**Background**

A show group wants a rideable six-legged beetle robot: a walking machine in the form of an open skeleton. A driver and passengers ride on it at outdoor events. It walks slowly among spectators and spends most of the year parked. One machine will be built, in a small general workshop, and the people who build it will also service it.

**Goals**

- Carry a driver (750 N) and six passengers (4,500 N together).
- Walk at 2.5 m/min or more, fully loaded, on firm ground up to 5 degrees out of level.
- Be driven from on board or by radio.
- Let driver, passengers and radio operator each stop it. After a stop or a loss of power the legs must hold where they are.
- Carry its own energy, for at least one hour of walking at a time.
- Last ten years at about 40 hours of walking a year.

**Constraints**

- Quantity: one a year.
- Parked, it must fit a bay 4.2 m wide, 3.9 m long and 2.4 m high.
- Dry mass: no more than 2.5 t.
- Pressure under any foot: no more than 0.5 MPa, to spare paved show grounds.
- Electrical system: 24 V, to suit the radio equipment.
- Riders must be shut off from hot and turning machinery.
- It must stand for weeks with no power, and the body must stay up while a leg is taken off.
- It works outdoors in rain, dust and mud.
- Choice of processes and suppliers is open.

## Design

**What one foot has to carry**

1. **Gait: two tripods.** Moving one leg at a time would keep five feet down. With a 240 mm step and 4.5 s for each return, though, the body would advance 240 mm in 22.5 s, or 0.64 m/min. Alternating tripods advance 240 mm in 4.5 s, or 3.2 m/min.

2. **Foot load: 12.8 kN on level ground.** I put the machine at 2.0 t dry, but a tally of the pieces comes nearer 2.2 t, so I size for 2.2 t. With riders that is 21.6 + 5.25 = 26.8 kN. The lone middle foot stands 1,565 mm from the centre line and the two opposite corner feet 1,435 mm, so with the load centred it takes 26.8 × 1,435 / 3,000 = 12.8 kN. With the centre of mass about 0.9 m up, a 5° slope adds 26.8 × 0.9 × tan 5° / 3.0 = 0.7 kN, the oil and fuel 0.3 kN, and riders sitting to one side a little more; the cylinders' margins below cover all three.

**A leg that pushes instead of folding**

3. **Rigid knee, telescoping shank.** A hinged knee would have to hold 12.8 kN × 0.234 m = 3.0 kN m. With the shank fixed square to the thigh, a cylinder beside it only pushes 12.8 × cos 27° = 11.4 kN. The price is a short step: over 240 mm the corner legs use 132 of the telescope's 140 mm.

4. **Hydraulic cylinders at 200 bar.** The lift axis needs 12.8 kN × 0.573 m = 7.3 kN m at up to 15°/s. An electric motor at 3,000 rpm would need about 1,200:1 and a brake, on many axes. Cylinders do it directly:

| Axis | Bore/rod | Needed | Available |
|---|---|---|---|
| Lift | 63/36 | 7.3 kN m | 62.3 kN × 0.150 m = 9.3 kN m |
| Telescope | 40/25 | 11.4 kN | 0.8 × 25.1 = 20 kN after guide friction |
| Swing | 50/28 | 2.3 kN m | 26.9 kN × 0.125 m = 3.4 kN m |

   The swing figure lets one leg hold the whole machine on a 5° slope: 26.8 × sin 5° × 0.975 m. Load-holding valves on each cylinder are the brakes, so a burst hose cannot drop the body.

5. **Ram: 80 mm solid S355, hard-chromed.** Its cylinder sits 138 mm to one side. At full push that bends the ram with 25.1 kN × 0.138 m = 3.5 kN m, or 70 MPa. It runs in a bronze bush below and a bronze ring above. A scissor link keeps it from turning.

6. **Pivots.** Each hip hangs on two GE50 spherical bearings 421 mm apart, which carry 12.8 × 873 / 421 = 27 kN each sideways; the upper one also takes the 12.8 kN. They align themselves, so the welded chassis needs no line boring. The 60 mm lift pin carries about 57 kN on two bushes 45 mm long, or 10.6 MPa. Cylinder pins are 25 mm 42CrMo4: 62.3 kN gives 64 MPa in double shear and about 315 MPa in bending.

7. **Feet that stay put.** A spherical ankle bearing gives 8° of roll each way. The 200 mm pad turns on a stub, so the leg swings over it without scuffing. Pressure is 12.8 kN / 31,400 mm² = 0.41 MPa. Solid heels balance the claw, so a lifted foot hangs level.

**A chassis that is twisted at every step**

8. **Posts, beams and braced sides in S355.** Six 100 mm square posts carry the hips. The middle beam is 80 × 120 × 10. If it took the lone leg's 14 kN m alone, it would see 141 MPa; a 60 mm wide one would see 177 MPa. Each side bay has a diagonal. Rails and diagonals are 80 × 50 × 8.

9. **Four bolted stands** hold the body with the legs dead or removed. They reach the floor, so the crew raises the body on its legs and unbolts them before it walks. Meanwhile, four hardwood blocks, 200 mm square and 360 mm high, back up the oil, one under each lower side rail. They are to be kept with the stands, and are not drawn yet.

**Riders above, engines below**

10. **Two 12.5 kW diesels, one for each side's three legs.** One engine would have to drive 54 l/min, or 18 kW of oil power. Each of the two gives 27 l/min at 200 bar, or 9 kW. Lowering two returning legs at 15°/s takes 15.7 l/min of that. The engines end 25 mm under the aluminium passenger floor, which shuts them off from above. How hot it gets there has to be worked out, and lagging added under it if it could burn a rider.

11. **Cage and deck: S235 box tube, mostly 50 mm.** Five hoops stand over the deck, and the driver sits low in a frame at the front. The open front bay is no place to stand, so a 2 mm steel sheet with a 40 mm rail closes the hoop behind it to 650 mm above the floor. This barrier weighs 20 kg, which adds 0.1 kN to the lone foot.

12. **Stopping.** Stop buttons for driver and passengers and the radio's contacts lie in series, in two channels. Any of them drops the relays, stops the engines and lets the holding valves shut. Two 12 V batteries in series give 24 V.

**Hoses and cables**

- Each leg has six working hoses and three sensor cables. Those that run out along the leg, to the lift and telescope cylinders, are clipped on the side away from its swing lever, with a free loop at each joint.
- Pressure hoses lie in burst sleeves. Hoses of the rear legs that pass the exhausts have fire sleeves.

**Making one machine**

- Frames: sawn box tube, welded. No tooling pays for a single machine.
- Hips, thighs and feet: laser-cut plate, welded, then bored, because welding moves the holes.
- Rams, sleeves, pins, bushes and pads: turned.
- Tanks: 3 mm sheet, cut and folded, on plate floors.
- Bought: cylinders, engines, pumps, valve banks, accumulators, cooler, spherical bearings, batteries, seat, radio receiver and controls.

**Assembly and service**

1. Weld the chassis and driver's frame; bolt on the stands.
2. Fit swing cylinders, engines, exhausts, valve banks, control box and batteries.
3. Hang each hip on its trunnions, taking up weld error with a shim, and pin on the thigh and its lift cylinder.
4. Slide the gland onto the ram, bolt on its guide ring, push the ram into the tube and screw the gland home.
5. Add scissor, telescope cylinder and foot.
6. Lower the welded cage onto the chassis and bolt it.
7. Fit tanks and controls, then hoses and wiring, then the seat; close the floor and the control box.
8. In service, grease the main pivots through their nipples. The floor lifts and slides out to the rear for access to the engines.

**Check against the brief**

| Target | Verdict |
|---|---|
| Seven riders | Loads met by calculation in all three axes; these to be tested. Room for six on 1.2 m² of floor not shown: three a side get 1,085 / 3 = 362 mm each, and an adult's shoulders take about 450 mm; a seating plan must settle how far the floor has to grow |
| 2.5 m/min, 5° ground | 3.2 m/min by calculation; to be tested |
| Drive on board or by radio | Control station and radio receiver provided; to be tested with transmitter and gait software, also from behind the machine, where the steel barrier shades the aerial |
| Three ways to stop, legs hold | Provided; to be proved on the finished circuit |
| One hour of walking at a time | 12.4 l brim-full; 25 kW × 0.28 kg/kWh / 0.84 kg/l = 8.3 l/h at full power: 1.5 h; to be tested |
| 400 h of walking | Estimated 95 MPa range at the worst frame welds: 2 million × (45/95)³ = 213,000 cycles of 9 s, or 530 h; with EN 1993-1-9's factor of 1.15 on stress, 530 / 1.15³ = 350 h: missed. Reinforcing these welds must cut the range to 80 MPa, with the mass of all added parts, for 350 × (95/80)³ = 586 h; to be tested |
| Bay 4.2 × 3.9 × 2.4 m | Met: 3.82 × 3.47 × 2.10 m |
| 2.5 t dry | 2.0 to 2.2 t estimated; to be weighed |
| 0.5 MPa | 0.41 MPa on average over the pad on level ground. Missed on a 5° slope, where 13.9 kN passes 155 × tan 5° = 14 mm off the pad's centre: 0.44 × (1 + 8 × 14 / 200) = 0.69 MPa at its edge. A 250 mm pad would bring that to 0.41 MPa; to be tested on slopes |
| 24 V | Met: two 12 V batteries in series |
| Riders shut off from machinery | Missed: the floor shuts them off from above, and a barrier from the front bay, but the engine bay's sides stay open to a reaching hand, and the front swing levers to the driver's; mesh must close those sides round the moving leg hoses, yet pass cooling air |
| Stands unpowered, leg removable | Met, on the stands: two of the four alone would see 21.6 kN / 2 / 1,190 mm² = 9 MPa |
| One a year, small workshop | No tooling needed; whether the workshop can bore and hone the welded legs, or must send them out, is still to be settled with it |
| Outdoor use | Seals, wipers and paint provided; to be tested |

Trade-offs, some with a change still due:

- The frame welds have a finite life and need regular inspection.
- The swing levers close to about 50 mm from their cylinders. That clears a finger but not a hand, and there is no guard, so people must keep away; the front ones are within the driver's reach. A guard must cover each gap over the leg's whole swing, and leave no new trap beside the hip.
- A swing cylinder stalled at 200 bar would push 39 kN into its beam. I estimate 315 MPa at the weld's worst corner, close to yield. Port relief valves in the valve banks therefore limit its piston side to 137 bar: 26.9 kN, as on the rod side, and 315 × 137/200 = 216 MPa. They are set with a gauge before the first walk.
- The oil tank holds about 50 l, only 55 s of flow, so the cooler matters.
- Six passengers sit close together on the floor, without seats or belts, and nothing keeps them from falling off the deck's sides and back: missed. Infilled rails with a gate must close the deck's sides between the hoops, with handholds inside; a removable one must close its back, where the floor slides out. The gate's place, hinges and latch have to be worked out.

**Open points**

The model that follows has none of these changes yet.

- Holding up its release: deck rails, engine-bay mesh, lever guards, larger pads, room for six and frame welds. Their mass must go into the foot loads and the dry mass.

design.py (build123d, millimetres) builds the pieces and their assembly, and ends with product, the parts list, where each made piece names the folder of its shop programs. Its other words: bodies: what moves as one, the first standing still; joins: how the copies of a body hold; joints: a tree, each at 0 in the pose drawn; stops: copies that meet at the end of a range; loops: pins that close a linkage; order: each copy with the way it comes from, and how far; show: about six seconds of the product at work; carries: the load of its use; yearly: how many are made in a year; spec: the ratings, loads, sizes and flows of such a product; drives: what moves each axis; balances: it walks, flies, swims or balances; harnesses: wires and cables with their ends, holds and runs, cut to length. Part 1 of 4:

FILE: design.py
"""Rideable six-legged hydraulic beetle, as a bare skeleton: tube cage, chassis, six legs, two diesel engines."""

from collections import namedtuple
from math import acos, atan2, cos, degrees, dist, hypot, radians, sin, sqrt, tan

from build123d import *


Tube = namedtuple("Tube", "w h wall length start end", defaults=(0, 0))  # box tube along X, with its two mitres
Pipe = namedtuple("Pipe", "d wall length")  # round tube along Z; wall 0 is bar
Ring = namedtuple("Ring", "bore d length flange_d flange_t", defaults=(0, 0))
Fold = namedtuple("Fold", "path t radius width")  # bent strip: outer corners, clockwise
Cyl = namedtuple("Cyl", "bore rod stroke closed port_x cap length")  # cap, length: from the base eye to the start of the bore and the end of the barrel
Pin = namedtuple("Pin", "d grip head_d head_t groove_d groove_w tail flat", defaults=(0,))  # flat: on the head, from the axis
Axle = namedtuple("Axle", "d grip tail keeper_t slot_depth")
Spherical = namedtuple("Spherical", "bore d ball_w ring_w ball_d")  # ISO 12240-1 spherical plain bearing


def heading(p, q):
    return degrees(atan2(q[1] - p[1], q[0] - p[0]))


def polar(r, angle):
    return r * cos(radians(angle)), r * sin(radians(angle))


# ---------------------------------------------------------------- fits
RUN = 0.06  # running clearance in a reamed hole, off the shaft
PRESS = {70: 0.08, 90: 0.09}  # a bush is so much larger than its H7 seat
JOURNAL = 0.14  # off a shaft that runs in a bush: pressing the bush in takes up about half
RING_PRESS = 0.04  # a seat is so much smaller than the outer ring of its spherical bearing
CHROME = 0.02  # on the ram
SLIP, TUBE_SLIP = 0.2, 1.2  # spigots and sockets: machined, and against raw tube
END_PLAY = 0.5  # at each thrust face of a welded fork
LEAD_IN = 1

# ---------------------------------------------------------------- cage and deck
CAGE, CAGE_WALL = 50, 3
DECK_Z, DECK_HALF = 850, 590
DECK_TOP = DECK_Z + CAGE
RAIL_X = DECK_HALF - CAGE / 2
HOOPS = {  # centre line of the right half, from the deck rail up
    "front": [(DECK_HALF, 891), (760, 1057), (680, 1478), (395, 2040)],
    "main": [(DECK_HALF, 889), (822, 1085), (748, 1512), (455, 2070)],
    "rear": [(DECK_HALF, 900), (745, 1125), (682, 1578), (510, 1860)],
}
HOOP_YS = {"front": [0], "main": [605, 790, 1645], "rear": [2335]}  # front faces
DECK_LENGTH = HOOP_YS["rear"][0] + CAGE
DECK_RAIL = Tube(CAGE, CAGE, 4, DECK_LENGTH)
RAIL_R = 1.5 * DECK_RAIL.wall
DECK_BAR = Tube(CAGE, CAGE, 4, 2 * (DECK_HALF - CAGE))
JOIST, JOIST_YS = Tube(40, 40, 3, DECK_BAR.length), (1025, 1220, 1560)  # under the floor, clear of the rocker covers and silencers
CRUSH_SLEEVE, CRUSH_HOLE = Pipe(21.3, 3.7, CAGE), 21.5  # round each M12 bolt through a tube


def hoop_line(name):
    """From the tip of the lower bar, which is notched over the rail's corner, to the far end of the top bar."""
    root, *rest = HOOPS[name]
    slope = heading(root, rest[0])
    tip = Vector(root) - polar(CAGE / 2 * tan(radians(slope)), slope)
    return [(tip.X, tip.Y), *rest, (-rest[-1][0], rest[-1][1])]


def rail_corner(name):
    """The rail's upper outer corner as a lower bar sees it."""
    tip, knee = hoop_line(name)[:2]
    return Rot(0, 0, -heading(tip, knee)) * Pos(DECK_HALF - tip[0], DECK_TOP - tip[1])


def hoop_bars(line):
    """The lower, side, upper and top bar of a hoop."""
    ways = [heading(p, q) for p, q in zip(line, line[1:])]
    mitres = [(b - a) / 2 for a, b in zip(ways, ways[1:])]
    return [Tube(CAGE, CAGE, CAGE_WALL, dist(p, q), start, -end)
            for p, q, start, end in zip(line, line[1:], [0, *mitres], [*mitres, mitres[-1]])]


HOOP_BARS = {name: hoop_bars(hoop_line(name)) for name in HOOPS}

# ---------------------------------------------------------------- driver's frame
CAB_W, CAB_H, CAB_Y, CAB_Z = 760, 960, -790, 355
CAB_X, CAB_ROOT_X = (CAB_W - CAGE) / 2, 275  # rail centres at the front and at the chassis
CAB_DEPTH = -CAB_Y - CAGE
CAB_SPLAY = degrees(atan2(CAB_X - CAB_ROOT_X, CAB_DEPTH))
CAB_BAR = Tube(CAGE, CAGE, CAGE_WALL, CAB_W - CAGE, 45, -45)
CAB_UPRIGHT = Tube(CAGE, CAGE, CAGE_WALL, CAB_H - CAGE, 45, -45)
CAB_RAIL = Tube(CAGE, CAGE, 4, hypot(CAB_X - CAB_ROOT_X, CAB_DEPTH), CAB_SPLAY, CAB_SPLAY)
CAB_BACK = Tube(CAGE, 100, 4, 2 * CAB_ROOT_X + CAGE * (tan(radians(CAB_SPLAY)) - 1 / cos(radians(CAB_SPLAY))), CAB_SPLAY, -CAB_SPLAY)
CAB_SPINE = Tube(100, CAGE, 4, CAB_DEPTH - CAGE)  # carries the seat
SEAT_Y, SEAT_BOLTS = -250, 200
FOOT_PLATE = (480, 350, 6)  # under the driver's feet
CONSOLE_POST = Tube(40, 40, 3, 110)
CONSOLE_Y = -540
CONSOLE_X = CAB_ROOT_X - CONSOLE_Y * tan(radians(CAB_SPLAY))
UNIT_PLATE, UNIT_BOLTS = (170, 80, 10), 146  # under the driver's station and the receiver
RADIO_X, RADIO_Y, RADIO_ARM = -395, 470, CONSOLE_POST._replace(length=165)  # in the open front bay, off the floor
BUTTON_PLATE, BUTTON_BOLTS, BUTTON_UP = (110, 40, 8), 92, 150  # the passengers' stop button, on the back of a hoop's upper bar
BUTTON_CASE, BUTTON_FLANGE, BUTTON_Z = (72, 40, 42), 6, 23
COVER_T, COVER_WINGS, COVER_SCREW_YS = 5, ((675, 770), (965, 1625)), (720, 1000, 1290, 1580)  # the floor, over the engines
BARRIER_T, BARRIER = 2, [(600, DECK_TOP + COVER_T), *HOOPS["main"][1:3], (727, 1552)]  # right half of the sheet that keeps riders out of the front bay
BARRIER_RAIL = JOIST._replace(length=2 * BARRIER[-1][0])  # stiffens its upper edge

# ---------------------------------------------------------------- chassis
BASE_Z, EAR_T = 360, 25
TOP_Z = DECK_Z - EAR_T
POST_W, POST_X, BAY = 100, 520, 825
POST_YS = [POST_W / 2 + BAY * k for k in range(3)]
CHASSIS_L = POST_YS[2] + POST_W / 2
POST = Tube(POST_W, POST_W, 6, TOP_Z - BASE_Z)
SIDE_RAIL = Tube(80, 50, 8, BAY - POST_W)
SIDE_X = POST_X + (POST_W - SIDE_RAIL.w) / 2
LOW_BEAM = Tube(60, 120, 10, 2 * POST_X - POST_W)  # its wall takes the thrust of a stalled swing cylinder
MIDDLE_BEAM = LOW_BEAM._replace(w=80)  # takes the moment of a tripod's lone leg
TOP_BEAM = Tube(60, 60, 5, LOW_BEAM.length)
BEAM_YS = [LOW_BEAM.w / 2, POST_YS[1], CHASSIS_L - LOW_BEAM.w / 2]
BEAM_TOP = BASE_Z + LOW_BEAM.h
ANCHOR_CAP_T = 4
ANCHOR_BEAM = Tube(100, LOW_BEAM.h - SIDE_RAIL.h, 6, 2 * (SIDE_X - ANCHOR_CAP_T) + SIDE_RAIL.w)  # lies across the lower rails
BRACE_ANGLE = 23
BRACE = SIDE_RAIL._replace(w=SIDE_RAIL.h, h=SIDE_RAIL.w, length=SIDE_RAIL.length / cos(radians(BRACE_ANGLE)), start=BRACE_ANGLE, end=BRACE_ANGLE)  # makes a truss of each side bay
MULLION, MULLION_X = Tube(60, 40, 4, TOP_Z - TOP_BEAM.h - BEAM_TOP), 400
TIE_BAR, TIE_Z = Pipe(30, 0, 2 * MULLION_X - MULLION.w), 668
TIE_COLLAR, TIE_COLLAR_X, TIE_SLEEVE, TIE_HOLES = Pipe(40, 4.8, 15), 253, Pipe(40, 4.8, 220), (12, 168)  # holes: size and pitch
CORNER_HIP, MIDDLE_HIP = (135, -85), (180, 0)  # swing axis from the middle of its post
EAR_R, EAR_BACK, EAR_BOLTS = 75, 62, (90, 120)
STAND_T, SKI = 10, (320, 40, 5)  # ski: length, leg and wall of the angle
STAND = Tube(80, 80, 4, BASE_Z - EAR_T - STAND_T)

# ---------------------------------------------------------------- leg: axes
SPLAY, THIGH_ANGLE = 40, 27  # corner legs from square; thigh above level
HIP_L, THIGH_L, SHANK_L, ANKLE_Z = 300, 370, 515, 155  # the shank is fixed square to the thigh, and telescopes
LIFT_Z = ANKLE_Z + SHANK_L * cos(radians(THIGH_ANGLE)) - THIGH_L * sin(radians(THIGH_ANGLE))
SWING_RANGE, LIFT_RANGE, TELESCOPE_RANGE = [-25, 25], [-42, 33], [-15, 125]
ANKLE_PITCH, ANKLE_ROLL = [-20, 30], [-8, 8]  # toe up is positive

# ---------------------------------------------------------------- leg: cylinders and pins
BAR = 200  # working pressure
SWING_CYL = Cyl(50, 28, 122, 320, 95, 62, 240)  # the short barrel stays 50 clear of the lever
LIFT_CYL = Cyl(63, 36, 185, 387, 265, 80, 339)
TELESCOPE_CYL = Cyl(40, 25, 150, 444, 150, 80, 396)
CYL_WALL, PORT_OUT, PORT_PITCH, PORT_BLOCK, NIPPLE = 5, 28, 18, (44, 40, 56), 16
EYE_R, EYE_W, EYE_BALL = 32, 24, (30, 28)  # each eye holds a greased spherical bearing GEH25
LUG_T, LUG_GAP, LUG_R = 15, 30, 32
ANCHOR_THROAT, LIFT_THROAT, THROAT_R = (52, LUG_R), (348, 160), 30  # the lugs' rounded inside corners clear the barrels at the ends of the stroke
CYL_PIN = Pin(25, LUG_GAP + 2 * LUG_T, 38, 6, 23.9, 1.5, 7, 14)  # groove for a DIN 471 circlip
PIN_STOP = (10, 26, 6)  # welded beside the flat of a pin's head, so that the pin stands still in its lugs
SWING_Z, LEVER_EYE, ANCHOR_X, ANCHOR_OUT = 448, (70, 121), 260, 85
ANCHOR_PAD, ANCHOR_RAKE = (130, 70, 10), 57  # spreads the lugs' load over the beam; its middle lies so far outboard of the pin
ANCHOR = Vector(ANCHOR_X - POST_X - CORNER_HIP[0], POST_YS[0] + CORNER_HIP[1] + ANCHOR_OUT).rotate(Axis.Z, -SPLAY)  # in the hip
LIFT_BASE = (HIP_L - 134, LIFT_Z + 87)  # in the hip
LIFT_EYE, TELESCOPE_BASE = (392, 222), (485, 50)  # in the thigh
TELESCOPE_EYE = (138, 102)  # in the ram, from the ankle

# ---------------------------------------------------------------- leg: hip
LEG_D, LEG_WALL = 110, 8
LEG_R, LEG_BORE = LEG_D / 2, LEG_D - 2 * LEG_WALL
BIG_BUSH = Ring(60, 70, 45, 90, 4)
THRUST = 2 * (BIG_BUSH.flange_t + END_PLAY)
HIP_BEARING = Spherical(50, 75, 35, 28, 66)  # GE50: the pair lines itself up between the welded ears
PILOT_D, PILOT_L = 60, 31  # of a trunnion, in its ear
SHIM_T = 3  # between the lower trunnion's flange and its ear, picked at assembly to take up what welding leaves
HOUSING_L, HOUSING_SPIGOT = 50, 10
COLUMN_GAP = PILOT_L - EAR_T + (HIP_BEARING.ball_w - HIP_BEARING.ring_w) / 2
COLUMN_Z, COLUMN_TOP = BASE_Z + COLUMN_GAP - SHIM_T, TOP_Z - COLUMN_GAP
COLUMN = Pipe(LEG_D, LEG_WALL, COLUMN_TOP - COLUMN_Z - 2 * HOUSING_L)
HIP_GAP, HIP_T, HIP_NOSE_R, HIP_PEAK, WEB_T = 76, 15, 66, (75, 690), 10
HIP_HEEL = sqrt(LEG_R**2 - (HIP_GAP / 2) ** 2)  # where a side plate meets the column
HIP_HEEL_Z = 420  # keeps the weld off the bearing's seat
HIP_SLOPE = heading(HIP_PEAK, (HIP_L, LIFT_Z)) + 90 - degrees(acos(HIP_NOSE_R / dist(HIP_PEAK, (HIP_L, LIFT_Z))))
HIP_BACK_L, HIP_FLOOR_XS = 95, (80, 280)
HIP_BRACKET, HIP_BRACKET_AT, HIP_BRACKET_HOLES = (60, 55, 3), (262, 562), 30
BASE_PIN = CYL_PIN._replace(grip=HIP_GAP + 2 * HIP_T)
BASE_BOSS = Pipe(50, 0, (HIP_GAP - LUG_GAP) / 2)
FORK_GAP, FORK_T, FORK_R = 120, 20, 62
LIFT_BOSS = Ring(BIG_BUSH.d, 98, FORK_GAP - THRUST)
TRUNNION_L, TRUNNION_FLANGE, TRUNNION_T, TRUNNION_PCD = 70, 118, 10, 92
TRUNNION_FLAT, TRUNNION_BOLTS = 31, (-105, 0, 105)  # the flat lets it pass the hoop above
LIFT_AXLE = Axle(60, FORK_GAP + 2 * FORK_T, 18, 10, 8)
DISC_X, DISC_R, DISC_BOLTS = 68, 52, [(88, -26), (88, 26)]  # round keeper of the lift pin
PIN_GUARD = Ring(80, 96, 15)  # round the lift pin's end
GREASE_D, NIPPLE_THREAD = 7, 10  # greaseway; depth of its M8 x 1 mouth

# ---------------------------------------------------------------- leg: thigh
FLANGE_X, FLANGE_T, FLANGE_W, FLANGE_H = 160, 15, 170, 160
SADDLE_R = 60  # in the flange's top edge, down to the box: clears the lift cylinder at full stroke
BOX_X, BOX_LOW, BOX_TOP, BOX_GAP, BOX_T = FLANGE_X + FLANGE_T, -45, 105, 94, 12
BOX_W = BOX_GAP + 2 * BOX_T
BOX_END = THIGH_L - sqrt(LEG_R**2 - (BOX_GAP / 2) ** 2)
KNEE_HEAD_Z, KNEE_HEAD = 125, Pipe(LEG_D, 0, 20)  # caps the shank tube
CROWN_Z = KNEE_HEAD_Z + KNEE_HEAD.length
KNEE_LUG_Z, CAP_Z = 20, CROWN_Z - 10
LUG_FOOT = sqrt(LEG_R**2 - (LUG_GAP / 2) ** 2)  # where a lug meets a leg tube
HOOD_X, HOOD_Z, HOOD_LEG, HOOD_HALF, HOOD_HOLES = 520, 95, 60, CYL_PIN.grip / 2 + 3, 28
HOOD = Fold([(-HOOD_HALF, -HOOD_LEG), (-HOOD_HALF, 0), (HOOD_HALF, 0), (HOOD_HALF, -HOOD_LEG)], 3, 3, 65)

# ---------------------------------------------------------------- leg: shank, measured down from the thigh's centre line
FLATS, FLAT_DEPTH, NECK = 76, 72, 85  # the ram's head, from the ankle
SLEEVE_D, SLEEVE_TOP, SLEEVE_THROAT = 148, 270, 82
SLEEVE_END = SHANK_L - NECK + TELESCOPE_RANGE[0]
SLEEVE_THREAD, SLEEVE_PITCH, SLEEVE_SOCKET, SLEEVE_RELIEF = 105, 2, 50, 6  # the sleeve screws onto the tube as its gland, M105 x 2
SPANNER_HOLE = (10, 8, 60)  # for a DIN 1810 B hook spanner: size, depth and height
SEAT_DEPTH = SLEEVE_TOP + SLEEVE_SOCKET
SHANK_TUBE = Pipe(LEG_D, 10, SEAT_DEPTH + KNEE_HEAD_Z)  # cylinder tube, honed H8 after welding
TUBE_NECK, TUBE_THREAD = SLEEVE_SOCKET + 8, SLEEVE_SOCKET + 4  # turned and threaded true to the bore
TUBE_NIPPLE_Z, TUBE_VENT_Z = -245, 60  # the vent opens into the thigh box
GUIDE, WIPER_T = Ring(80, 90, 112), 10
GUIDE_RING = Ring(60, GUIDE.d - 0.3, 30)  # on the ram's top, runs in the tube
GUIDE_PILOT = GUIDE.d - 0.03  # the bush stands out of the sleeve and centres itself in the bore that the ring runs in
RAM_D, RAM_L, RAM_THREAD = GUIDE.bore - JOURNAL - 2 * CHROME, SHANK_L + TELESCOPE_RANGE[1] - SLEEVE_TOP, 36
RAM_TOP = RAM_L + GUIDE_RING.length - END_PLAY
STOP_WASHER = Ring(17.5, 86, 10)
LINK_T, LINK_GAP, STRAP_T, LINK_R = 30, 32, 8, 18  # scissor link that keeps the ram from turning
LINK_TOP, ELBOW, LINK_END = (-80, -100), (-238, -150), (-110, -415)
LINK_PIN = Pin(16, LINK_GAP + 2 * STRAP_T, 24, 4, 15.2, 1.1, 5)  # groove for a DIN 471 circlip
LINK_WEB = (120, LINK_GAP, STRAP_T)

# ---------------------------------------------------------------- leg: foot, from the ankle
ANKLE_BOSS = Ring(40, 100, 25)
ANKLE_AXLE = Axle(ANKLE_BOSS.bore, BOX_W + 2 * ANKLE_BOSS.length, 14, 6, 6)
KEEPER, KEEPER_BOLTS = (28, 56), [(30, -16), (30, 16)]  # after DIN 15058
ANKLE_BEARING, ANKLE_THROAT = Spherical(40, 68, 40, 25, 60), 62  # GEH40: lets the foot roll onto a cross slope
ANKLE_GROOVE, ANKLE_CLIP_T = (71, 2.65), 2.5  # for a DIN 472 circlip
ANKLE_SPACER = Pipe(48.3, 4, (BOX_GAP - ANKLE_BEARING.ball_w) / 2 - END_PLAY)
ANKLE_STOP, HEEL_STOP_X, TOE_STOP_OUT = (30, BOX_GAP, 30), -110, 30  # cross bars: one lies on the foot block and meets the spur of the ram lug, one meets the ears
SPUR_ROOT = 15  # above the ankle
SKID_Z, HEEL_X, HEEL_END, TOE_X, HEEL_HOLE = 21, -165, -55, 260, (-115, -33, 20)
SKID = Tube(40, 80, 4, TOE_X - HEEL_END)  # hollow before a solid heel, so that a lifted foot hangs level
SKID_R = SKID.h / 2
SKID_AXIS = SKID_Z + SKID_R - ANKLE_Z
CLAW = Fold([(154, 60), (192, 60), (290, 10), (345, -105)], 6, 8, BOX_GAP)
CLAW_EDGE, CLAW_TEETH, TOOTH_H = [(185, 0), (255, -32), (310, -105)], (2, 3), 10
BLOCK_XS, BLOCK_T, BLOCK_Z = (-135, 55), 48, -131  # seats the pad's bush, and reaches back to balance the claw
PAD_D, PAD_T, SOLE_T = 200, 10, 8  # stays put on the ground while the leg swings over it
PAD_BUSH, PAD_PLAY = BIG_BUSH._replace(length=40, flange_d=80), 0.2  # play: at each end
PAD_O_RING, PAD_SEAL_T = 7, 7  # an O-ring round the flange shuts the thrust face, a shaft seal the top of the journal
PAD_GREASE_Z, PAD_NIPPLE, GREASE_GROOVE, GREASE_HOLE = 14, 10, (4, 1), 3  # greased from the heel through an M10 x 1 nipple; groove: width and depth
PAD_SHOULDER = ANKLE_Z + BLOCK_Z - SOLE_T - PAD_BUSH.flange_t - PAD_PLAY
PAD_TOP = ANKLE_Z + BLOCK_Z - SOLE_T + BLOCK_T + PAD_PLAY

# ---------------------------------------------------------------- power and control
TRAY_T = 8
TRAY_TOP = BEAM_TOP + TRAY_T
BANK_X, BANK_Y, SECTION, BANK_END, BANK_H = 340, 632, 36, 40, 110
BANK_HALF = 9 * SECTION / 2 + BANK_END
BANK_BOLTS, BANK_FOOT = [(x, y) for x in (-50, 90) for y in (-215, 215)], 9
BANK_P, BANK_T, BANK_PORT_Z, BANK_AB, BANK_SOCKET = 30, -55, 80, 22, (100, 30)
ENGINE_X, ENGINE_Y, MOUNTS, MOUNT_H, CRANK_Z, BELL_Y = 235, 1400, (280, 270), 40, 100, -245
BEARER = (2 * SIDE_X, 80, 15)
BEARER_Z = BASE_Z + SIDE_RAIL.h
ENGINE_Z = BEARER_Z + BEARER[2] + MOUNT_H
PANEL_Y, PANEL_Z = 260, 50  # the engine's terminals, socket and fuel inlet
PUMP_PILOT, PUMP_BOLTS, PUMP_BODY, PUMP_PORT_Z = 82.55, 106.4, (76, 96), 45  # SAE A flange
PUMP_THREADS, ELBOW_STUD, ELBOW_MOUTH = ((27, 2), (18, 1.5)), 16, (30, 0, 27)  # ISO 6149 ports: inlet and outlet
HEAD_X, SILENCER, SILENCER_Y, SILENCER_Z = 80, (76, 220), -40, 348
BATTERY, BATTERY_Y, SHELF_Z = (207, 175, 175), 1880, 380  # EN 50342 size LB1
BATTERY_PITCH, STRAP_BOLTS, ISOLATOR_Y, EARTH_X = 217, 460, 2070, 215
BATTERY_PAD, PAD_SQUEEZE = (420, 30, 8), 1.5
BATTERY_POST = Pipe(20, 0, TRAY_T + BATTERY[2] + BATTERY_PAD[2] - PAD_SQUEEZE)
STRAP_Z = SHELF_Z + BATTERY_POST.length
COOLER, COOLER_Y, COOLER_BOLTS, COOLER_PORT_Z = (440, 70, 400), 2290, 360, 670
BOX_INSIDE, BOX_Y, BOX_WALL, BOX_FLOOR_T, BOX_RIM, BOX_RIM_T, LID_T = (500, 290, 110), 240, 4, 8, 16, 6, 3
GASKET_T, LID_SPACER, STANDOFF_THREAD = 6, Pipe(8, 1.4, 4), 5.5  # the spacers leave the foam squeezed by a third
BOX_BOLTS, LID_SCREWS = (566, 240), [(x, y) for x in range(-262, 263, 131) for y in (-157, 0, 157) if y or abs(x) == 262]
BOX_Z = TRAY_TOP + BOX_FLOOR_T
STANDOFF, PCB_T, GLAND_Z = 15, 1.6, 21
MAIN_PCB, VALVE_PCB, VALVE_PCB_X, PCB_INSET = (120, 130), (180, 130), 155, (5, 22)
VALVE_PLUGS = [-70, -42, -14, 14, 42, 70]  # along a valve board's rear edge: valves and sensors of each leg in turn
MAIN_PLUGS, FRONT_PLUGS = [-49, -24.5, 0, 24.5, 49], [30]
PEG_Y, PEG_PITCH = 60.3, {6: 0, 8: 4.7, 10: 7.7, 12: 10.7}  # by the number of ways
REAR_GLANDS = [-VALVE_PCB_X + x for x in VALVE_PLUGS] + MAIN_PLUGS + [VALVE_PCB_X + x for x in VALVE_PLUGS]
CLIP_POST, CLIP_THREAD, CLIP_TAB, CLIP_T, LEG_BUNDLE, CYL_BUNDLE = Pipe(20, 0, 46), 16, 28, 2, 27, 22
BRIDGE, BRIDGE_SLOT = (30, 14, 4), (18, 8)  # for cable ties
TAIL_PIPE, TAIL_R, LAGGING_D, BELLOWS_L, BELLOWS_CUFF = (28, 2), 56, 34, 128, 20  # leads the exhaust under the chassis and out behind it
TAIL_X, TAIL_Y = HEAD_X + 10 + SILENCER[0] / 2, ENGINE_Y + SILENCER_Y - SILENCER[1] / 2 - BELLOWS_L + BELLOWS_CUFF
TAIL_DROP_Y, TAIL_END_Y, TAIL_Z, HANGER_YS = 1025, 2420, SHELF_Z - CLIP_POST.length - CLIP_T / 2, (ENGINE_Y - MOUNTS[1] / 2, 2105)
TAIL_SLOPE = 30  # it crosses high over the rear leg's hoses before it drops
TAIL_PATH = [(0, 0, 0), (0, TAIL_DROP_Y - TAIL_Y, 0), (-TAIL_X, TAIL_DROP_Y - TAIL_Y, -TAIL_X * tan(radians(TAIL_SLOPE))),
             *[(-TAIL_X, y - TAIL_Y, TAIL_Z - ENGINE_Z - SILENCER_Z) for y in (TAIL_DROP_Y, TAIL_END_Y)]]
HANGER_POST = CLIP_POST._replace(length=CLIP_POST.length + BEARER_Z - SHELF_Z)

# ---------------------------------------------------------------- on the deck
TANK_Y, TANK_DEPTH, TANK_T, TANK_BASE_T, TANK_BASE_YS = 2020, 440, 3, 6, (1700, 1780, 2325)
TANK_BOLT_YS, TANK_BOLT_HOLE = [1850, 2290], 13.5
OIL_X, FUEL_X = -140, 185
OIL_SHELL, FUEL_SHELL = (Fold([(-TANK_DEPTH / 2, 0), (-TANK_DEPTH / 2, h), (TANK_DEPTH / 2, h), (TANK_DEPTH / 2, 0)], TANK_T, 4, w) for h, w in ((280, 480), (245, 130)))
SOCKET = Ring(27, 44, 18)  # ISO 9974 port M27 x 2
SUCTION_PORTS, RETURN_PORT, SENSOR_PORT, DRAIN_PORT = [(-36, 2170), (36, 2170)], (-250, 2060), (-105, 2020), (-320, 2170)
FUEL_PORTS = [(FUEL_X, 2150), (FUEL_X, 2205)]  # like the cocks, behind the battery shelf
FUEL_FLOOR, FUEL_FLOOR_AT = (176, 482, 5), (FUEL_X + 15, TANK_Y - 13)  # the fuel tank is a closed box, welded and leak-tested by itself
FUEL_BOLTS = [(-65, -225), (70, -225), (70, 225)]  # through the front and the outer rim of its floor
BAFFLE, BAFFLE_X = (350, 230, TANK_T), -170  # from the rear wall: the oil goes round its front end
MANHOLE, MANHOLE_PCD, MANHOLE_BOLTS = Ring(220, 280, 10), 250, 8
TANK_COVER_T, TANK_GASKET_T, TANK_GASKET_SQUEEZE = 5, 3, 0.5
ACCU_D, ACCU_L, ACCU_Z, ACCU_PITCH, CRADLE_X, CRADLE_T, CRADLE_TOP = 114, 440, 915, 140, 190, 10, 1005
CRADLE_L = HOOP_YS["main"][0] - CAGE
CRADLE_Y = CAGE + CRADLE_L / 2
CLAMP_X, CLAMP_W, CLAMP_BAND, CLAMP_DROP, CLAMP_BOLTS = 110, 30, 2.5, 72, 40  # two lined clamps carry each shell; drop: from its axis to their feet
LINER_T, LINER_SQUEEZE, CLAMP_EARS, CLAMP_SLIT = 3, 0.5, (26, 22), 4
CLAMP_BEARER = (2 * CRADLE_X, 70, CRADLE_T)  # between the cradles
HOSE_POST, ACCU_BUNDLE = CLIP_POST._replace(length=150), 16  # holds an accumulator's hose against whipping
HOSE_DROP, HOSE_LEAN = 110, 40  # the hose bends down and forward from the neck to its clip: distance, and angle from upright

UP = (Align.CENTER, Align.CENTER, Align.MIN)
DOWN = (Align.CENTER, Align.CENTER, Align.MAX)


# ================================================================ features that many pieces share
def rim(*corners):
    """A face inside straight edges that run anticlockwise over corners (x, y) and round eyes (x, y, radius)."""
    corners = [(*c, 0)[:3] for c in corners]
    runs = []
    for a, b in zip(corners, corners[1:] + corners[:1]):
        out = heading(a, b) - degrees(acos((a[2] - b[2]) / dist(a[:2], b[:2])))
        runs.append((Vector(a[:2]) + polar(a[2], out), Vector(b[:2]) + polar(b[2], out), out))
    edges = []
    for k, (start, end, out) in enumerate(runs):
        x, y, r = corners[k]
        if r:
            _, last, before = runs[k - 1]
            edges.append(Edge.make_three_point_arc(last, Vector(x, y) + polar(r, before + (out - before) % 360 / 2), start))
        edges.append(Edge.make_line(start, end))
    return Face(Wire(edges))


def grid(x, y):
    return [(i * x / 2, j * y / 2) for i in (-1, 1) for j in (-1, 1)]


def box_tube(cut, holes=()):
    """Box tube with its mitres, and holes for crush sleeves through top and bottom."""
    start, end = (cut.w * tan(radians(m)) for m in (cut.start, cut.end))
    between = rim((-start, -cut.w), (cut.length - end, -cut.w), (cut.length + end, cut.w), (start, cut.w))
    with BuildPart() as tube:
        with BuildSketch(Plane.YZ.offset(-cut.w)):
            RectangleRounded(cut.w, cut.h, 1.5 * cut.wall)
            RectangleRounded(cut.w - 2 * cut.wall, cut.h - 2 * cut.wall, cut.wall / 2, mode=Mode.SUBTRACT)
        extrude(amount=cut.length + 2 * cut.w)
        extrude(between, cut.h, both=True, mode=Mode.INTERSECT)
        for x in holes:
            with Locations((x, 0)):
                Hole(CRUSH_HOLE / 2)
    return tube.part


def round_tube(cut):
    with BuildPart() as tube:
        with BuildSketch():
            Circle(cut.d / 2)
            if cut.wall:
                Circle(cut.d / 2 - cut.wall, mode=Mode.SUBTRACT)
        extrude(amount=cut.length)
    return tube.part


def flat_bar(length, width, t, *holes):
    """A rectangular plate about the origin; each set of holes is (diameter, places)."""
    with BuildPart() as plate:
        with BuildSketch():
            Rectangle(length, width)
            for d, places in holes:
                with Locations(*places):
                    Circle(d / 2, mode=Mode.SUBTRACT)
        extrude(amount=t)
    return plate.part


def turned(profile):
    """A round piece about Z from its half section of (diameter, z)."""
    with BuildPart() as piece:
        with BuildSketch(Plane.XZ):
            Polygon(*[(d / 2, z) for d, z in profile], align=None)
        revolve(axis=Axis.Z)
    return piece.part


def folded(fold):
    """A bent strip: its section lies in XY, its width along Z."""
    ways = [heading(p, q) for p, q in zip(fold.path, fold.path[1:])]
    inner = [Vector(p) + polar(fold.t / cos(radians(a - b) / 2), (a + b) / 2 - 90) for p, a, b in zip(fold.path, ways[:1] + ways, ways + ways[-1:])]
    with BuildPart() as strip:
        with BuildSketch():
            with BuildLine():
                FilletPolyline(*fold.path, radius=fold.radius + fold.t)
                FilletPolyline(*inner, radius=fold.radius)
                Line(fold.path[0], inner[0])
                Line(fold.path[-1], inner[-1])
            make_face()
        extrude(amount=fold.width, dir=(0, 0, 1))
    return strip.part


# ================================================================ cage, deck and driver's frame
def hoop_root(name):
    """The notch sits on the top and the side of the rail, so that one weld runs all round and shuts the tube."""
    tube = box_tube(HOOP_BARS[name][0])
    with BuildPart() as bar:
        add(tube)
        with BuildSketch(rail_corner(name)):
            RectangleRounded(2 * CAGE, 2 * CAGE, RAIL_R, align=Align.MAX)
        extrude(amount=CAGE, both=True, mode=Mode.SUBTRACT)
    return bar.part


def make_front_hoop_lower():
    return hoop_root("front")


def make_front_hoop_side():
    return box_tube(HOOP_BARS["front"][1])


def make_front_hoop_upper():
    return box_tube(HOOP_BARS["front"][2])


def make_front_hoop_top():
    return box_tube(HOOP_BARS["front"][3])


def make_main_hoop_lower():
    return hoop_root("main")


def make_main_hoop_side():
    return box_tube(HOOP_BARS["main"][1])


def make_main_hoop_upper():
    return box_tube(HOOP_BARS["main"][2])


def make_main_hoop_top():
    return box_tube(HOOP_BARS["main"][3])


def make_rear_hoop_lower():
    return hoop_root("rear")


def make_rear_hoop_side():
    return box_tube(HOOP_BARS["rear"][1])


def make_rear_hoop_upper():
    return box_tube(HOOP_BARS["rear"][2])


def make_rear_hoop_top():
    return box_tube(HOOP_BARS["rear"][3])


DECK_BOLT_YS = [y + EAR_BOLTS[1] / 2 for y in POST_YS]  # one in each ear, clear of the hoops
RAIL_HOLES = DECK_BOLT_YS + TANK_BOLT_YS


def make_deck_rail():
    tube = box_tube(DECK_RAIL, RAIL_HOLES)
    with BuildPart() as rail:
        add(tube)
        with Locations(*[(y, 0, DECK_RAIL.h / 2) for y in COVER_SCREW_YS]):
            Hole(6 / 2, DECK_RAIL.wall)  # M6
    return rail.part


COVER_SCREWS = [(s * RAIL_X, y) for s in (-1, 1) for y in COVER_SCREW_YS] + [(0, y) for y in JOIST_YS]


def make_engine_cover():
    front, back, inner, outer = HOOP_YS["main"][0] + 5, HOOP_YS["main"][2] + CAGE, DECK_HALF - CAGE, DECK_HALF - 5  # lifts out clear of the front barrier
    wings = [corner for start, end in COVER_WINGS for corner in ((inner, start), (outer, start), (outer, end), (inner, end))]
    half = [(inner, front), *wings, (inner, back)]
    with BuildPart() as cover:
        with BuildSketch() as outline:
            Polygon(*half, *[(-x, y) for x, y in reversed(half)], align=None)
            fillet(outline.vertices(), 6)
        extrude(amount=COVER_T)
        with Locations(*COVER_SCREWS):
            Hole(7 / 2)
    return cover.part


SPINE_HOLES = [CAB_DEPTH + SEAT_Y + k * SEAT_BOLTS / 2 for k in (-1, 1)]


def make_cab_spine():
    return box_tube(CAB_SPINE, SPINE_HOLES)


def make_crush_sleeve():
    return round_tube(CRUSH_SLEEVE)


def make_deck_bar():
    return box_tube(DECK_BAR)


def make_floor_joist():
    tube = box_tube(JOIST)
    with BuildPart() as joist:
        add(tube)
        with Locations((JOIST.length / 2, 0, JOIST.h / 2)):
            Hole(6 / 2, JOIST.wall)  # M6
    return joist.part


def make_receiver_arm():
    return box_tube(RADIO_ARM)


def make_button_plate():
    return flat_bar(*BUTTON_PLATE, (5, [(-BUTTON_BOLTS / 2, 0), (BUTTON_BOLTS / 2, 0)]))  # M5


def make_front_barrier():
    with BuildPart() as barrier:
        with BuildSketch():
            Polygon(*BARRIER, *[(-x, z) for x, z in reversed(BARRIER)], align=None)
        extrude(amount=BARRIER_T)
    return barrier.part


def make_barrier_rail():
    return box_tube(BARRIER_RAIL)


def make_cab_bar():
    return box_tube(CAB_BAR)


def make_cab_upright():
    return box_tube(CAB_UPRIGHT)


def make_cab_rail():
    return box_tube(CAB_RAIL)


def make_cab_back():
    return box_tube(CAB_BACK)


def make_foot_plate():
    return flat_bar(*FOOT_PLATE)


def make_console_post():
    return box_tube(CONSOLE_POST)


def make_unit_plate():
    return flat_bar(*UNIT_PLATE, (8, [(-UNIT_BOLTS / 2, 0), (UNIT_BOLTS / 2, 0)]))


# ================================================================ chassis and stands
def make_post():
    return box_tube(POST)


def make_side_rail():
    return box_tube(SIDE_RAIL)


def make_low_beam():
    return box_tube(LOW_BEAM)


def make_middle_beam():
    return box_tube(MIDDLE_BEAM)


def make_top_beam():
    return box_tube(TOP_BEAM)


ANCHOR_BEAM_Y = POST_YS[1] - ANCHOR.Y - ANCHOR_OUT - ANCHOR_BEAM.w / 2
ANCHOR_BEAM_HOLES = [(ANCHOR_BEAM.length / 2 + s * (BANK_X - x), BANK_Y + y - ANCHOR_BEAM_Y, ANCHOR_BEAM.h / 2) for s in (-1, 1) for x, y in BANK_BOLTS if y < 0]


def make_anchor_beam():
    tube = box_tube(ANCHOR_BEAM)
    with BuildPart() as beam:
        add(tube)
        with Locations(*ANCHOR_BEAM_HOLES):
            Hole(12 / 2, ANCHOR_BEAM.wall)  # clear the tips of the valve banks' bolts
    return beam.part


def make_anchor_cap():
    with BuildPart() as cap:
        with BuildSketch():
            RectangleRounded(ANCHOR_BEAM.w - ANCHOR_BEAM.wall, ANCHOR_BEAM.h - ANCHOR_BEAM.wall, ANCHOR_BEAM.wall)
        extrude(amount=ANCHOR_CAP_T)
    return cap.part


def make_side_brace():
    return box_tube(BRACE)


def make_mullion():
    return box_tube(MULLION)


def make_stand():
    return box_tube(STAND)


def make_tie_bar():
    return round_tube(TIE_BAR)


def make_tie_collar():
    return round_tube(TIE_COLLAR)


TIE_HOLE_ZS = [(TIE_SLEEVE.length + k * TIE_HOLES[1]) / 2 for k in (-1, 1)]


def make_tie_sleeve():
    tube = round_tube(TIE_SLEEVE)
    with BuildPart() as sleeve:
        add(tube)
        with Locations(*[Pos(0, 0, z) * Rot(0, 90, 0) for z in TIE_HOLE_ZS]):
            Hole(TIE_HOLES[0] / 2)
    return sleeve.part


def ear(hip, turn, outline):
    with BuildPart() as plate:
        extrude(outline, EAR_T)
        with Locations(hip):
            Hole(PILOT_D / 2)
            with Locations(*[polar(TRUNNION_PCD / 2, turn + a) for a in TRUNNION_BOLTS]):
                Hole(12 / 2)  # M12, trunnion
        with GridLocations(*EAR_BOLTS, 2, 2):
            Hole(12 / 2)  # M12, spotted on the welded chassis through the deck above or the stand below
        with GridLocations(POST_W / 2, 1, 2, 1):
            Hole(8 / 2)  # M8, vent the post and hold the ear on the mill
    return plate.part


def make_corner_ear():
    return ear(CORNER_HIP, -90, rim((-EAR_BACK, -EAR_R), (*CORNER_HIP, EAR_R), (EAR_BACK, EAR_R), (-EAR_BACK, EAR_R)))


def make_middle_ear():
    return ear(MIDDLE_HIP, 90, rim((-EAR_BACK, -EAR_R), (*MIDDLE_HIP, EAR_R), (-EAR_BACK, EAR_R)))


def lug(outline, eye, t=LUG_T, d=CYL_PIN.d):
    """A plate with one reamed pin hole."""
    with BuildPart() as plate:
        extrude(outline, t)
        with Locations(eye):
            Hole(d / 2)
    return plate.part


def throated(outline, corner):
    """A lug's outline with one inside corner rounded."""
    with BuildSketch() as sketch:
        add(outline)
        fillet(sketch.vertices().sort_by_distance((*corner, 0))[0], THROAT_R)
    return sketch.face()


def make_anchor_lug():
    root, (near, far) = ANCHOR_OUT - ANCHOR_PAD[2], (ANCHOR_RAKE + k * (ANCHOR_PAD[0] / 2 - 5) for k in (-1, 1))
    outline = rim((0, 0, LUG_R), ANCHOR_THROAT, (far, root - 10), (far, root), (near, root), (near, LUG_R + 2))
    return lug(throated(outline, ANCHOR_THROAT), (0, 0))


def make_anchor_pad():
    return flat_bar(*ANCHOR_PAD)


def make_pin_stop():
    return flat_bar(*PIN_STOP)


def make_stand_plate():
    return flat_bar(2 * EAR_BACK, 2 * EAR_R + 6, STAND_T, (13.5, grid(*EAR_BOLTS)), (60, [(0, 0)]))  # the middle hole drains the post


def make_stand_ski():
    length, leg, wall = SKI
    with BuildPart() as ski:
        with BuildSketch(Plane.YZ):
            Polygon((0, 0), (leg, 0), (leg, wall), (wall, wall), (wall, leg), (0, leg), align=None)
        extrude(amount=length / 2, both=True)
    return ski.part


TRAY_BOLTS = [(x, BOX_Y + y) for x, y in grid(*BOX_BOLTS)] + [(s * (BANK_X - x), BANK_Y + y) for s in (-1, 1) for x, y in BANK_BOLTS]


def make_tray():
    half = [(310, 20), (310, 390), (BANK_X + 70, 390), (BANK_X + 70, 890)]
    with BuildPart() as tray:
        with BuildSketch():
            Polygon(*half, *[(-x, y) for x, y in reversed(half)], align=None)
            with Locations((0, 690)):
                RectangleRounded(440, 240, 30, mode=Mode.SUBTRACT)  # hand hole
        extrude(amount=TRAY_T)
        with Locations(*TRAY_BOLTS):
            Hole(8 / 2)
    return tray.part


def make_engine_bearer():
    return flat_bar(*BEARER, (10, [(s * ENGINE_X + k * MOUNTS[0] / 2, 0) for s in (-1, 1) for k in (-1, 1)]))


SHELF_L = ISOLATOR_Y + 60 - CHASSIS_L
SHELF_Y = CHASSIS_L + SHELF_L / 2


def make_battery_shelf():
    threads = [(x, ISOLATOR_Y - SHELF_Y) for x in (-UNIT_BOLTS / 2, UNIT_BOLTS / 2, EARTH_X)]
    posts = [(s * STRAP_BOLTS / 2, BATTERY_Y - SHELF_Y) for s in (-1, 1)]
    return flat_bar(STRAP_BOLTS + 40, SHELF_L, TRAY_T, (8, threads), (BATTERY_POST.d + 0.3, posts))


def make_battery_frame():
    with BuildPart() as frame:
        with BuildSketch():
            RectangleRounded(STRAP_BOLTS + 40, BATTERY[1] + 30, 8)
            with GridLocations(BATTERY_PITCH, 1, 2, 1):
                RectangleRounded(BATTERY[0] + 1, BATTERY[1] + 1, 8, mode=Mode.SUBTRACT)
        extrude(amount=TRAY_T)
        with GridLocations(STRAP_BOLTS, 1, 2, 1):
            Hole((BATTERY_POST.d + 0.3) / 2)
    return frame.part


def make_battery_strap():
    return flat_bar(STRAP_BOLTS + 34, 30, TRAY_T, (9, [(-STRAP_BOLTS / 2, 0), (STRAP_BOLTS / 2, 0)]))


def make_tie_bridge():
    with BuildPart() as bridge:
        with BuildSketch() as outline:
            Rectangle(*BRIDGE[:2], align=(Align.CENTER, Align.MIN))
            fillet(outline.vertices().group_by(Axis.Y)[-1], 5)
            Rectangle(*BRIDGE_SLOT, align=(Align.CENTER, Align.MIN), mode=Mode.SUBTRACT)
        extrude(amount=BRIDGE[2])
    return bridge.part


def tapped_post(cut):
    with BuildPart() as post:
        Cylinder(cut.d / 2, cut.length, align=DOWN)
        Hole(8 / 2, CLIP_THREAD)  # M8
    return post.part


def make_clip_post():
    return tapped_post(CLIP_POST)


def make_hanger_post():
    return tapped_post(HANGER_POST)


def make_battery_post():
    return tapped_post(BATTERY_POST)


def make_battery_pad():
    return flat_bar(*BATTERY_PAD)


# ================================================================ bushes, pins and keepers
def bush_profile(bush):
    d, c = bush.d + PRESS[bush.d], LEAD_IN
    nose = [(d, bush.length - c), (d - c, bush.length), (bush.bore + c, bush.length), (bush.bore, bush.length - c / 2)]
    back = [(bush.flange_d, -bush.flange_t), (bush.flange_d, 0)] if bush.flange_t else []
    return [(bush.bore, c - bush.flange_t), (bush.bore + 2 * c, -bush.flange_t), *back, (d, 0), *nose]


def make_hip_bush():
    return turned(bush_profile(BIG_BUSH))


GUIDE_FIT = GUIDE.d + PRESS[GUIDE.d]
GUIDE_PROFILE = [(GUIDE.bore, LEAD_IN), (GUIDE.bore + 2 * LEAD_IN, 0), (GUIDE_PILOT - LEAD_IN, 0), (GUIDE_PILOT, 2 * LEAD_IN), (GUIDE_PILOT, SLEEVE_SOCKET),
                 (GUIDE_FIT, SLEEVE_SOCKET + LEAD_IN), *bush_profile(GUIDE)[-4:]]


def make_guide_bush():
    return turned(GUIDE_PROFILE)


def make_pad_bush():
    """A ring groove outside and one inside, joined by a hole, lead the grease to the journal."""
    blank, (width, depth) = turned(bush_profile(PAD_BUSH)), GREASE_GROOVE
    with BuildPart() as bush:
        add(blank)
        with BuildSketch(Plane.XZ):
            with Locations((PAD_BUSH.bore / 2, PAD_GREASE_Z), (PAD_BUSH.d / 2, PAD_GREASE_Z)):
                Rectangle(2 * depth, width)
        revolve(axis=Axis.Z, mode=Mode.SUBTRACT)
        with Locations(Pos(0, 0, PAD_GREASE_Z) * Rot(0, -90, 0)):
            Cylinder(GREASE_HOLE / 2, PAD_BUSH.d, align=UP, mode=Mode.SUBTRACT)
    return bush.part


def pin_profile(pin):
    """From the head's top to the tip; the head bears at z = 0."""
    d, end, c = pin.d - RUN, pin.grip + pin.tail, LEAD_IN
    return [(0, -pin.head_t), (pin.head_d - 2 * c, -pin.head_t), (pin.head_d, c - pin.head_t), (pin.head_d, 0), (d, 0), (d, end - c), (d - 2 * c, end), (0, end)]


def headed_pin(pin):
    blank = turned(pin_profile(pin))
    with BuildPart() as piece:
        add(blank)
        with BuildSketch(Plane.XY.offset(pin.grip + END_PLAY)):
            Circle(pin.d)
            Circle(pin.groove_d / 2, mode=Mode.SUBTRACT)
        extrude(amount=pin.groove_w, mode=Mode.SUBTRACT)
        if pin.flat:
            split(bisect_by=Plane.YZ.offset(-pin.flat))
    return piece.part


def make_cylinder_pin():
    return headed_pin(CYL_PIN)


def make_base_pin():
    return headed_pin(BASE_PIN)


def make_link_pin():
    return headed_pin(LINK_PIN)


def axle_profile(axle):
    d, low, top, c = axle.d - JOURNAL, -axle.grip / 2 - 2, axle.grip / 2 + axle.tail, 2 * LEAD_IN
    return [(0, low), (d - 2 * c, low), (d, low + c), (d, top - c), (d - 2 * c, top), (0, top)]


def grease_depth(axle):
    return axle.grip / 2 + axle.tail - 3


def main_pin(axle):
    """A pin with a keeper slot, and a greaseway from its end to its middle."""
    blank, top = turned(axle_profile(axle)), axle.grip / 2 + axle.tail
    with BuildPart() as pin:
        add(blank)
        with Locations((axle.d / 2, 0, axle.grip / 2 - SLIP)):
            Box(2 * axle.slot_depth, axle.d, axle.keeper_t + 2 * SLIP, align=UP, mode=Mode.SUBTRACT)
        with Locations((0, 0, top)):
            Hole(GREASE_D / 2, grease_depth(axle) + 2)
            Hole(8 / 2, NIPPLE_THREAD)
        with Locations(Pos(0, 0, top - grease_depth(axle)) * Rot(0, 90, 0)):
            Cylinder(4 / 2, axle.d, align=UP, mode=Mode.SUBTRACT)
    return pin.part


def make_lift_pin():
    return main_pin(LIFT_AXLE)


def make_ankle_pin():
    return main_pin(ANKLE_AXLE)


def keeper_edge(axle):
    return axle.d / 2 - axle.slot_depth + 2 * SLIP


def make_keeper_disc():
    with BuildPart() as disc:
        with BuildSketch():
            with Locations((DISC_X, 0)):
                Circle(DISC_R)
            Rectangle(2 * keeper_edge(LIFT_AXLE), 2 * DISC_R, mode=Mode.SUBTRACT)
        extrude(amount=LIFT_AXLE.keeper_t)
        with Locations(*DISC_BOLTS):
            Hole(13.5 / 2)
    return disc.part


def make_pin_guard():
    with BuildPart() as guard:
        with BuildSketch():
            Circle(PIN_GUARD.d / 2)
            Circle(PIN_GUARD.bore / 2, mode=Mode.SUBTRACT)
        extrude(amount=PIN_GUARD.length)
        split(bisect_by=Plane.YZ.offset(keeper_edge(LIFT_AXLE)), keep=Keep.BOTTOM)
    return guard.part


def make_keeper():
    with BuildPart() as keeper:
        with BuildSketch():
            with Locations((keeper_edge(ANKLE_AXLE) + KEEPER[0] / 2, 0)):
                RectangleRounded(*KEEPER, 5)
        extrude(amount=ANKLE_AXLE.keeper_t)
        with Locations(*KEEPER_BOLTS):
            Hole(9 / 2)
    return keeper.part


TRUNNION_D, TRUNNION_GREASE = HIP_BEARING.bore - RUN, PILOT_L + HIP_BEARING.ball_w / 2
TRUNNION_PROFILE = [(0, -TRUNNION_T), (TRUNNION_FLANGE - 2, -TRUNNION_T), (TRUNNION_FLANGE, 1 - TRUNNION_T), (TRUNNION_FLANGE, 0),
                    (PILOT_D - RUN, 0), (PILOT_D - RUN, PILOT_L - LEAD_IN), (PILOT_D - RUN - 2 * LEAD_IN, PILOT_L),
                    (TRUNNION_D, PILOT_L), (TRUNNION_D, TRUNNION_L - 2), (TRUNNION_D - 4, TRUNNION_L), (0, TRUNNION_L)]


def make_trunnion():
    blank = turned(TRUNNION_PROFILE)
    with BuildPart() as trunnion:
        add(blank)
        with Locations(*[polar(TRUNNION_PCD / 2, a) for a in TRUNNION_BOLTS]):
            Hole(13.5 / 2)
        split(bisect_by=Plane.YZ.offset(-TRUNNION_FLAT))
        with Locations(Pos(0, 0, -TRUNNION_T) * Rot(180, 0, 0)):
            Hole(GREASE_D / 2, TRUNNION_T + TRUNNION_GREASE + 4)
            Hole(8 / 2, NIPPLE_THREAD)
        with Locations(Pos(0, 0, TRUNNION_GREASE) * Rot(0, 90, 0)):
            Cylinder(4 / 2, TRUNNION_D, align=UP, mode=Mode.SUBTRACT)
    return trunnion.part


def make_trunnion_shim():
    with BuildPart() as shim:
        Cylinder(TRUNNION_FLANGE / 2, SHIM_T, align=UP)
        Hole((PILOT_D + 1) / 2)
        with Locations(*[polar(TRUNNION_PCD / 2, a) for a in TRUNNION_BOLTS]):
            Hole(13.5 / 2)
    return shim.part


# ================================================================ hip
def make_column():
    return round_tube(COLUMN)

HIP_SEAT, ANKLE_SEAT = HIP_BEARING.d - RING_PRESS, ANKLE_BEARING.d - RING_PRESS
HOUSING_SEAT = [(HIP_SEAT + 2, 0), (HIP_SEAT, 1), (HIP_SEAT, HIP_BEARING.ring_w), (HIP_BEARING.ball_d, HIP_BEARING.ring_w)]
HOUSING_PROFILE = [(LEG_D - 2, 0), (LEG_D, 1), (LEG_D, HOUSING_L), (LEG_BORE - TUBE_SLIP, HOUSING_L), (LEG_BORE - TUBE_SLIP, HOUSING_L + HOUSING_SPIGOT - 1),
                   (LEG_BORE - TUBE_SLIP - 2, HOUSING_L + HOUSING_SPIGOT), (HIP_BEARING.ball_d, HOUSING_L + HOUSING_SPIGOT), *HOUSING_SEAT[::-1]]
BOSS_PROFILE = [(LIFT_BOSS.bore, 1), (LIFT_BOSS.bore + 2, 0), (LIFT_BOSS.d - 2, 0), (LIFT_BOSS.d, 1), (LIFT_BOSS.d, LIFT_BOSS.length - 1),
                (LIFT_BOSS.d - 2, LIFT_BOSS.length), (LIFT_BOSS.bore + 2, LIFT_BOSS.length), (LIFT_BOSS.bore, LIFT_BOSS.length - 1)]


def make_column_end():
    return turned(HOUSING_PROFILE)


def make_lift_boss():
    return turned(BOSS_PROFILE)


def make_hip_side():
    outline = rim((HIP_HEEL, HIP_HEEL_Z), (HIP_FLOOR_XS[0], LIFT_Z - HIP_NOSE_R), (HIP_L, LIFT_Z, HIP_NOSE_R), HIP_PEAK, (HIP_HEEL, HIP_PEAK[1]))
    with BuildPart() as side:
        extrude(outline, HIP_T)
        with Locations((HIP_L, LIFT_Z)):
            Hole(LIFT_BOSS.d / 2 + SLIP)
        with Locations(LIFT_BASE):
            Hole(BASE_PIN.d / 2)
    return side.part


def make_hip_back():
    return flat_bar(HIP_BACK_L, HIP_GAP, WEB_T)


def make_hip_floor():
    return flat_bar(HIP_FLOOR_XS[1] - HIP_FLOOR_XS[0], HIP_GAP, WEB_T)


def make_hip_bracket():
    return flat_bar(*HIP_BRACKET, (9, [(k * HIP_BRACKET_HOLES / 2, 0) for k in (-1, 1)]))


def make_base_boss():
    with BuildPart() as boss:
        Cylinder(BASE_BOSS.d / 2, BASE_BOSS.length, align=UP)
        Hole(BASE_PIN.d / 2)
    return boss.part


def make_swing_lever():
    flank = HIP_GAP / 2 + HIP_T
    outline = rim((-35, 30), (0, 30), (0, flank), (120, flank), (*LEVER_EYE, LUG_R), (-35, 62))
    with BuildPart() as lever:
        extrude(outline, LUG_T)
        Hole(LEG_R)  # seat on the column
        with Locations(LEVER_EYE):
            Hole(CYL_PIN.d / 2)
    return lever.part


# ================================================================ thigh
def make_thigh_cheek():
    outline = rim((0, 0, FORK_R), (FLANGE_X, BOX_LOW), (FLANGE_X, BOX_TOP - 5), (90, BOX_TOP - 10))
    with BuildPart() as cheek:
        extrude(outline, FORK_T)
        Hole(LIFT_AXLE.d / 2)
        with Locations(*DISC_BOLTS):
            Hole(12 / 2)  # M12
    return cheek.part


def make_thigh_flange():
    with BuildPart() as flange:
        with BuildSketch():
            RectangleRounded(FLANGE_W, FLANGE_H, 5)
            with Locations((0, (BOX_LOW - BOX_TOP) / 2 + WEB_T + 10)):
                Circle(20 / 2, mode=Mode.SUBTRACT)  # drains the box
            with Locations((0, (BOX_TOP - BOX_LOW) / 2 + SADDLE_R)):
                Circle(SADDLE_R, mode=Mode.SUBTRACT)
        extrude(amount=FLANGE_T)
    return flange.part


def make_thigh_side():
    with BuildPart() as side:
        with BuildSketch():
            with Locations((BOX_X, BOX_LOW)):
                Rectangle(BOX_END - BOX_X, BOX_TOP - BOX_LOW, align=Align.MIN)
        extrude(amount=BOX_T)
    return side.part


def make_thigh_web():
    with BuildPart() as web:
        with BuildSketch():
            with Locations((BOX_X, 0)):
                Rectangle(BOX_END - BOX_X - 6, BOX_GAP, align=(Align.MIN, Align.CENTER))
            with Locations((THIGH_L, 0)):
                Circle(LEG_R, mode=Mode.SUBTRACT)
        extrude(amount=WEB_T)
    return web.part


def make_knee_head():
    return round_tube(KNEE_HEAD)


def make_lift_lug():
    back, front = THIGH_L - LUG_FOOT, THIGH_L + 45
    outline = rim((250, BOX_TOP), (back, BOX_TOP), (back, CROWN_Z), (front, CROWN_Z), (*LIFT_EYE, LUG_R), LIFT_THROAT, (300, 153), (250, BOX_TOP + 8))
    return lug(throated(outline, LIFT_THROAT), LIFT_EYE)


def make_knee_lug():
    root = THIGH_L + LUG_FOOT
    return lug(rim((root, KNEE_LUG_Z), (*TELESCOPE_BASE, LUG_R), (TELESCOPE_BASE[0] + 10, CAP_Z - 10), (root, CAP_Z)), TELESCOPE_BASE)


def make_knee_hood():
    strip = folded(HOOD)
    with BuildPart() as hood:
        add(strip)
        with Locations(*[Pos(k * HOOD_HOLES / 2, 0, HOOD.width / 2) * Rot(-90, 0, 0) for k in (-1, 1)]):
            Hole(9 / 2, HOOD.t)
    return hood.part


# ================================================================ shank
RAM_SPIGOT = GUIDE_RING.bore - RUN
RAM_STEM = [(RAM_D, -NECK), (RAM_D, LEAD_IN - RAM_L), (RAM_D - 2 * LEAD_IN, -RAM_L), (RAM_SPIGOT, -RAM_L), (RAM_SPIGOT, LEAD_IN - RAM_TOP), (RAM_SPIGOT - 2 * LEAD_IN, -RAM_TOP)]


def make_ram():
    """A ball-nosed head with two flats and the seat of the ankle's bearing, and a stem toward -Z."""
    with BuildPart() as ram:
        with BuildSketch(Plane.XZ):
            with BuildLine():
                CenterArc((0, 0), LEG_R, 0, 90)
                Polyline((LEG_R, 0), (LEG_R, -NECK), *[(d / 2, z) for d, z in RAM_STEM], (0, -RAM_TOP), (0, LEG_R))
            make_face()
        revolve(axis=Axis.Z)
        with Locations(*[(0, k * (FLATS + LEG_R) / 2, -FLAT_DEPTH) for k in (-1, 1)]):
            Box(LEG_D, LEG_R, 2 * FLAT_DEPTH, align=UP, mode=Mode.SUBTRACT)
        with Locations(Rot(90, 0, 0)):
            Hole(ANKLE_THROAT / 2)
            with Locations((0, 0, -ANKLE_BEARING.ring_w / 2)):
                Cylinder(ANKLE_SEAT / 2, FLATS, align=UP, mode=Mode.SUBTRACT)
            with Locations((0, 0, ANKLE_BEARING.ring_w / 2)):
                Cylinder(ANKLE_GROOVE[0] / 2, ANKLE_GROOVE[1], align=UP, mode=Mode.SUBTRACT)
        with Locations(Pos(0, 0, -RAM_TOP) * Rot(180, 0, 0)):
            Hole(16 / 2, RAM_THREAD)  # M16
    return ram.part


GUIDE_RING_PROFILE = [(GUIDE_RING.bore, 0), (GUIDE_RING.d - 2 * LEAD_IN, 0), (GUIDE_RING.d, LEAD_IN), (GUIDE_RING.d, GUIDE_RING.length - LEAD_IN),
                      (GUIDE_RING.d - 2 * LEAD_IN, GUIDE_RING.length), (GUIDE_RING.bore, GUIDE_RING.length)]


def make_guide_ring():
    return turned(GUIDE_RING_PROFILE)


TUBE_PROFILE = [(GUIDE.d, LEAD_IN), (GUIDE.d + 2 * LEAD_IN, 0), (SLEEVE_THREAD - 3, 0), (SLEEVE_THREAD, 1.5), (SLEEVE_THREAD, TUBE_NECK),
                (LEG_D, TUBE_NECK + (LEG_D - SLEEVE_THREAD) / 2), (LEG_D, SHANK_TUBE.length), (GUIDE.d, SHANK_TUBE.length)]


def make_shank_tube():
    blank = turned(TUBE_PROFILE)
    with BuildPart() as tube:
        add(blank)
        for d, z in ((8, TUBE_NIPPLE_Z), (5, TUBE_VENT_Z)):  # M8 x 1, and the vent
            with Locations(Pos(-LEG_R, 0, SEAT_DEPTH + z) * Rot(0, -90, 0)):
                Hole(d / 2, 2 * SHANK_TUBE.wall)
    return tube.part


SLEEVE_L = SLEEVE_END - SLEEVE_TOP
SLEEVE_SEAT, GUIDE_SEAT = SLEEVE_L - SLEEVE_SOCKET, SLEEVE_L - GUIDE.length
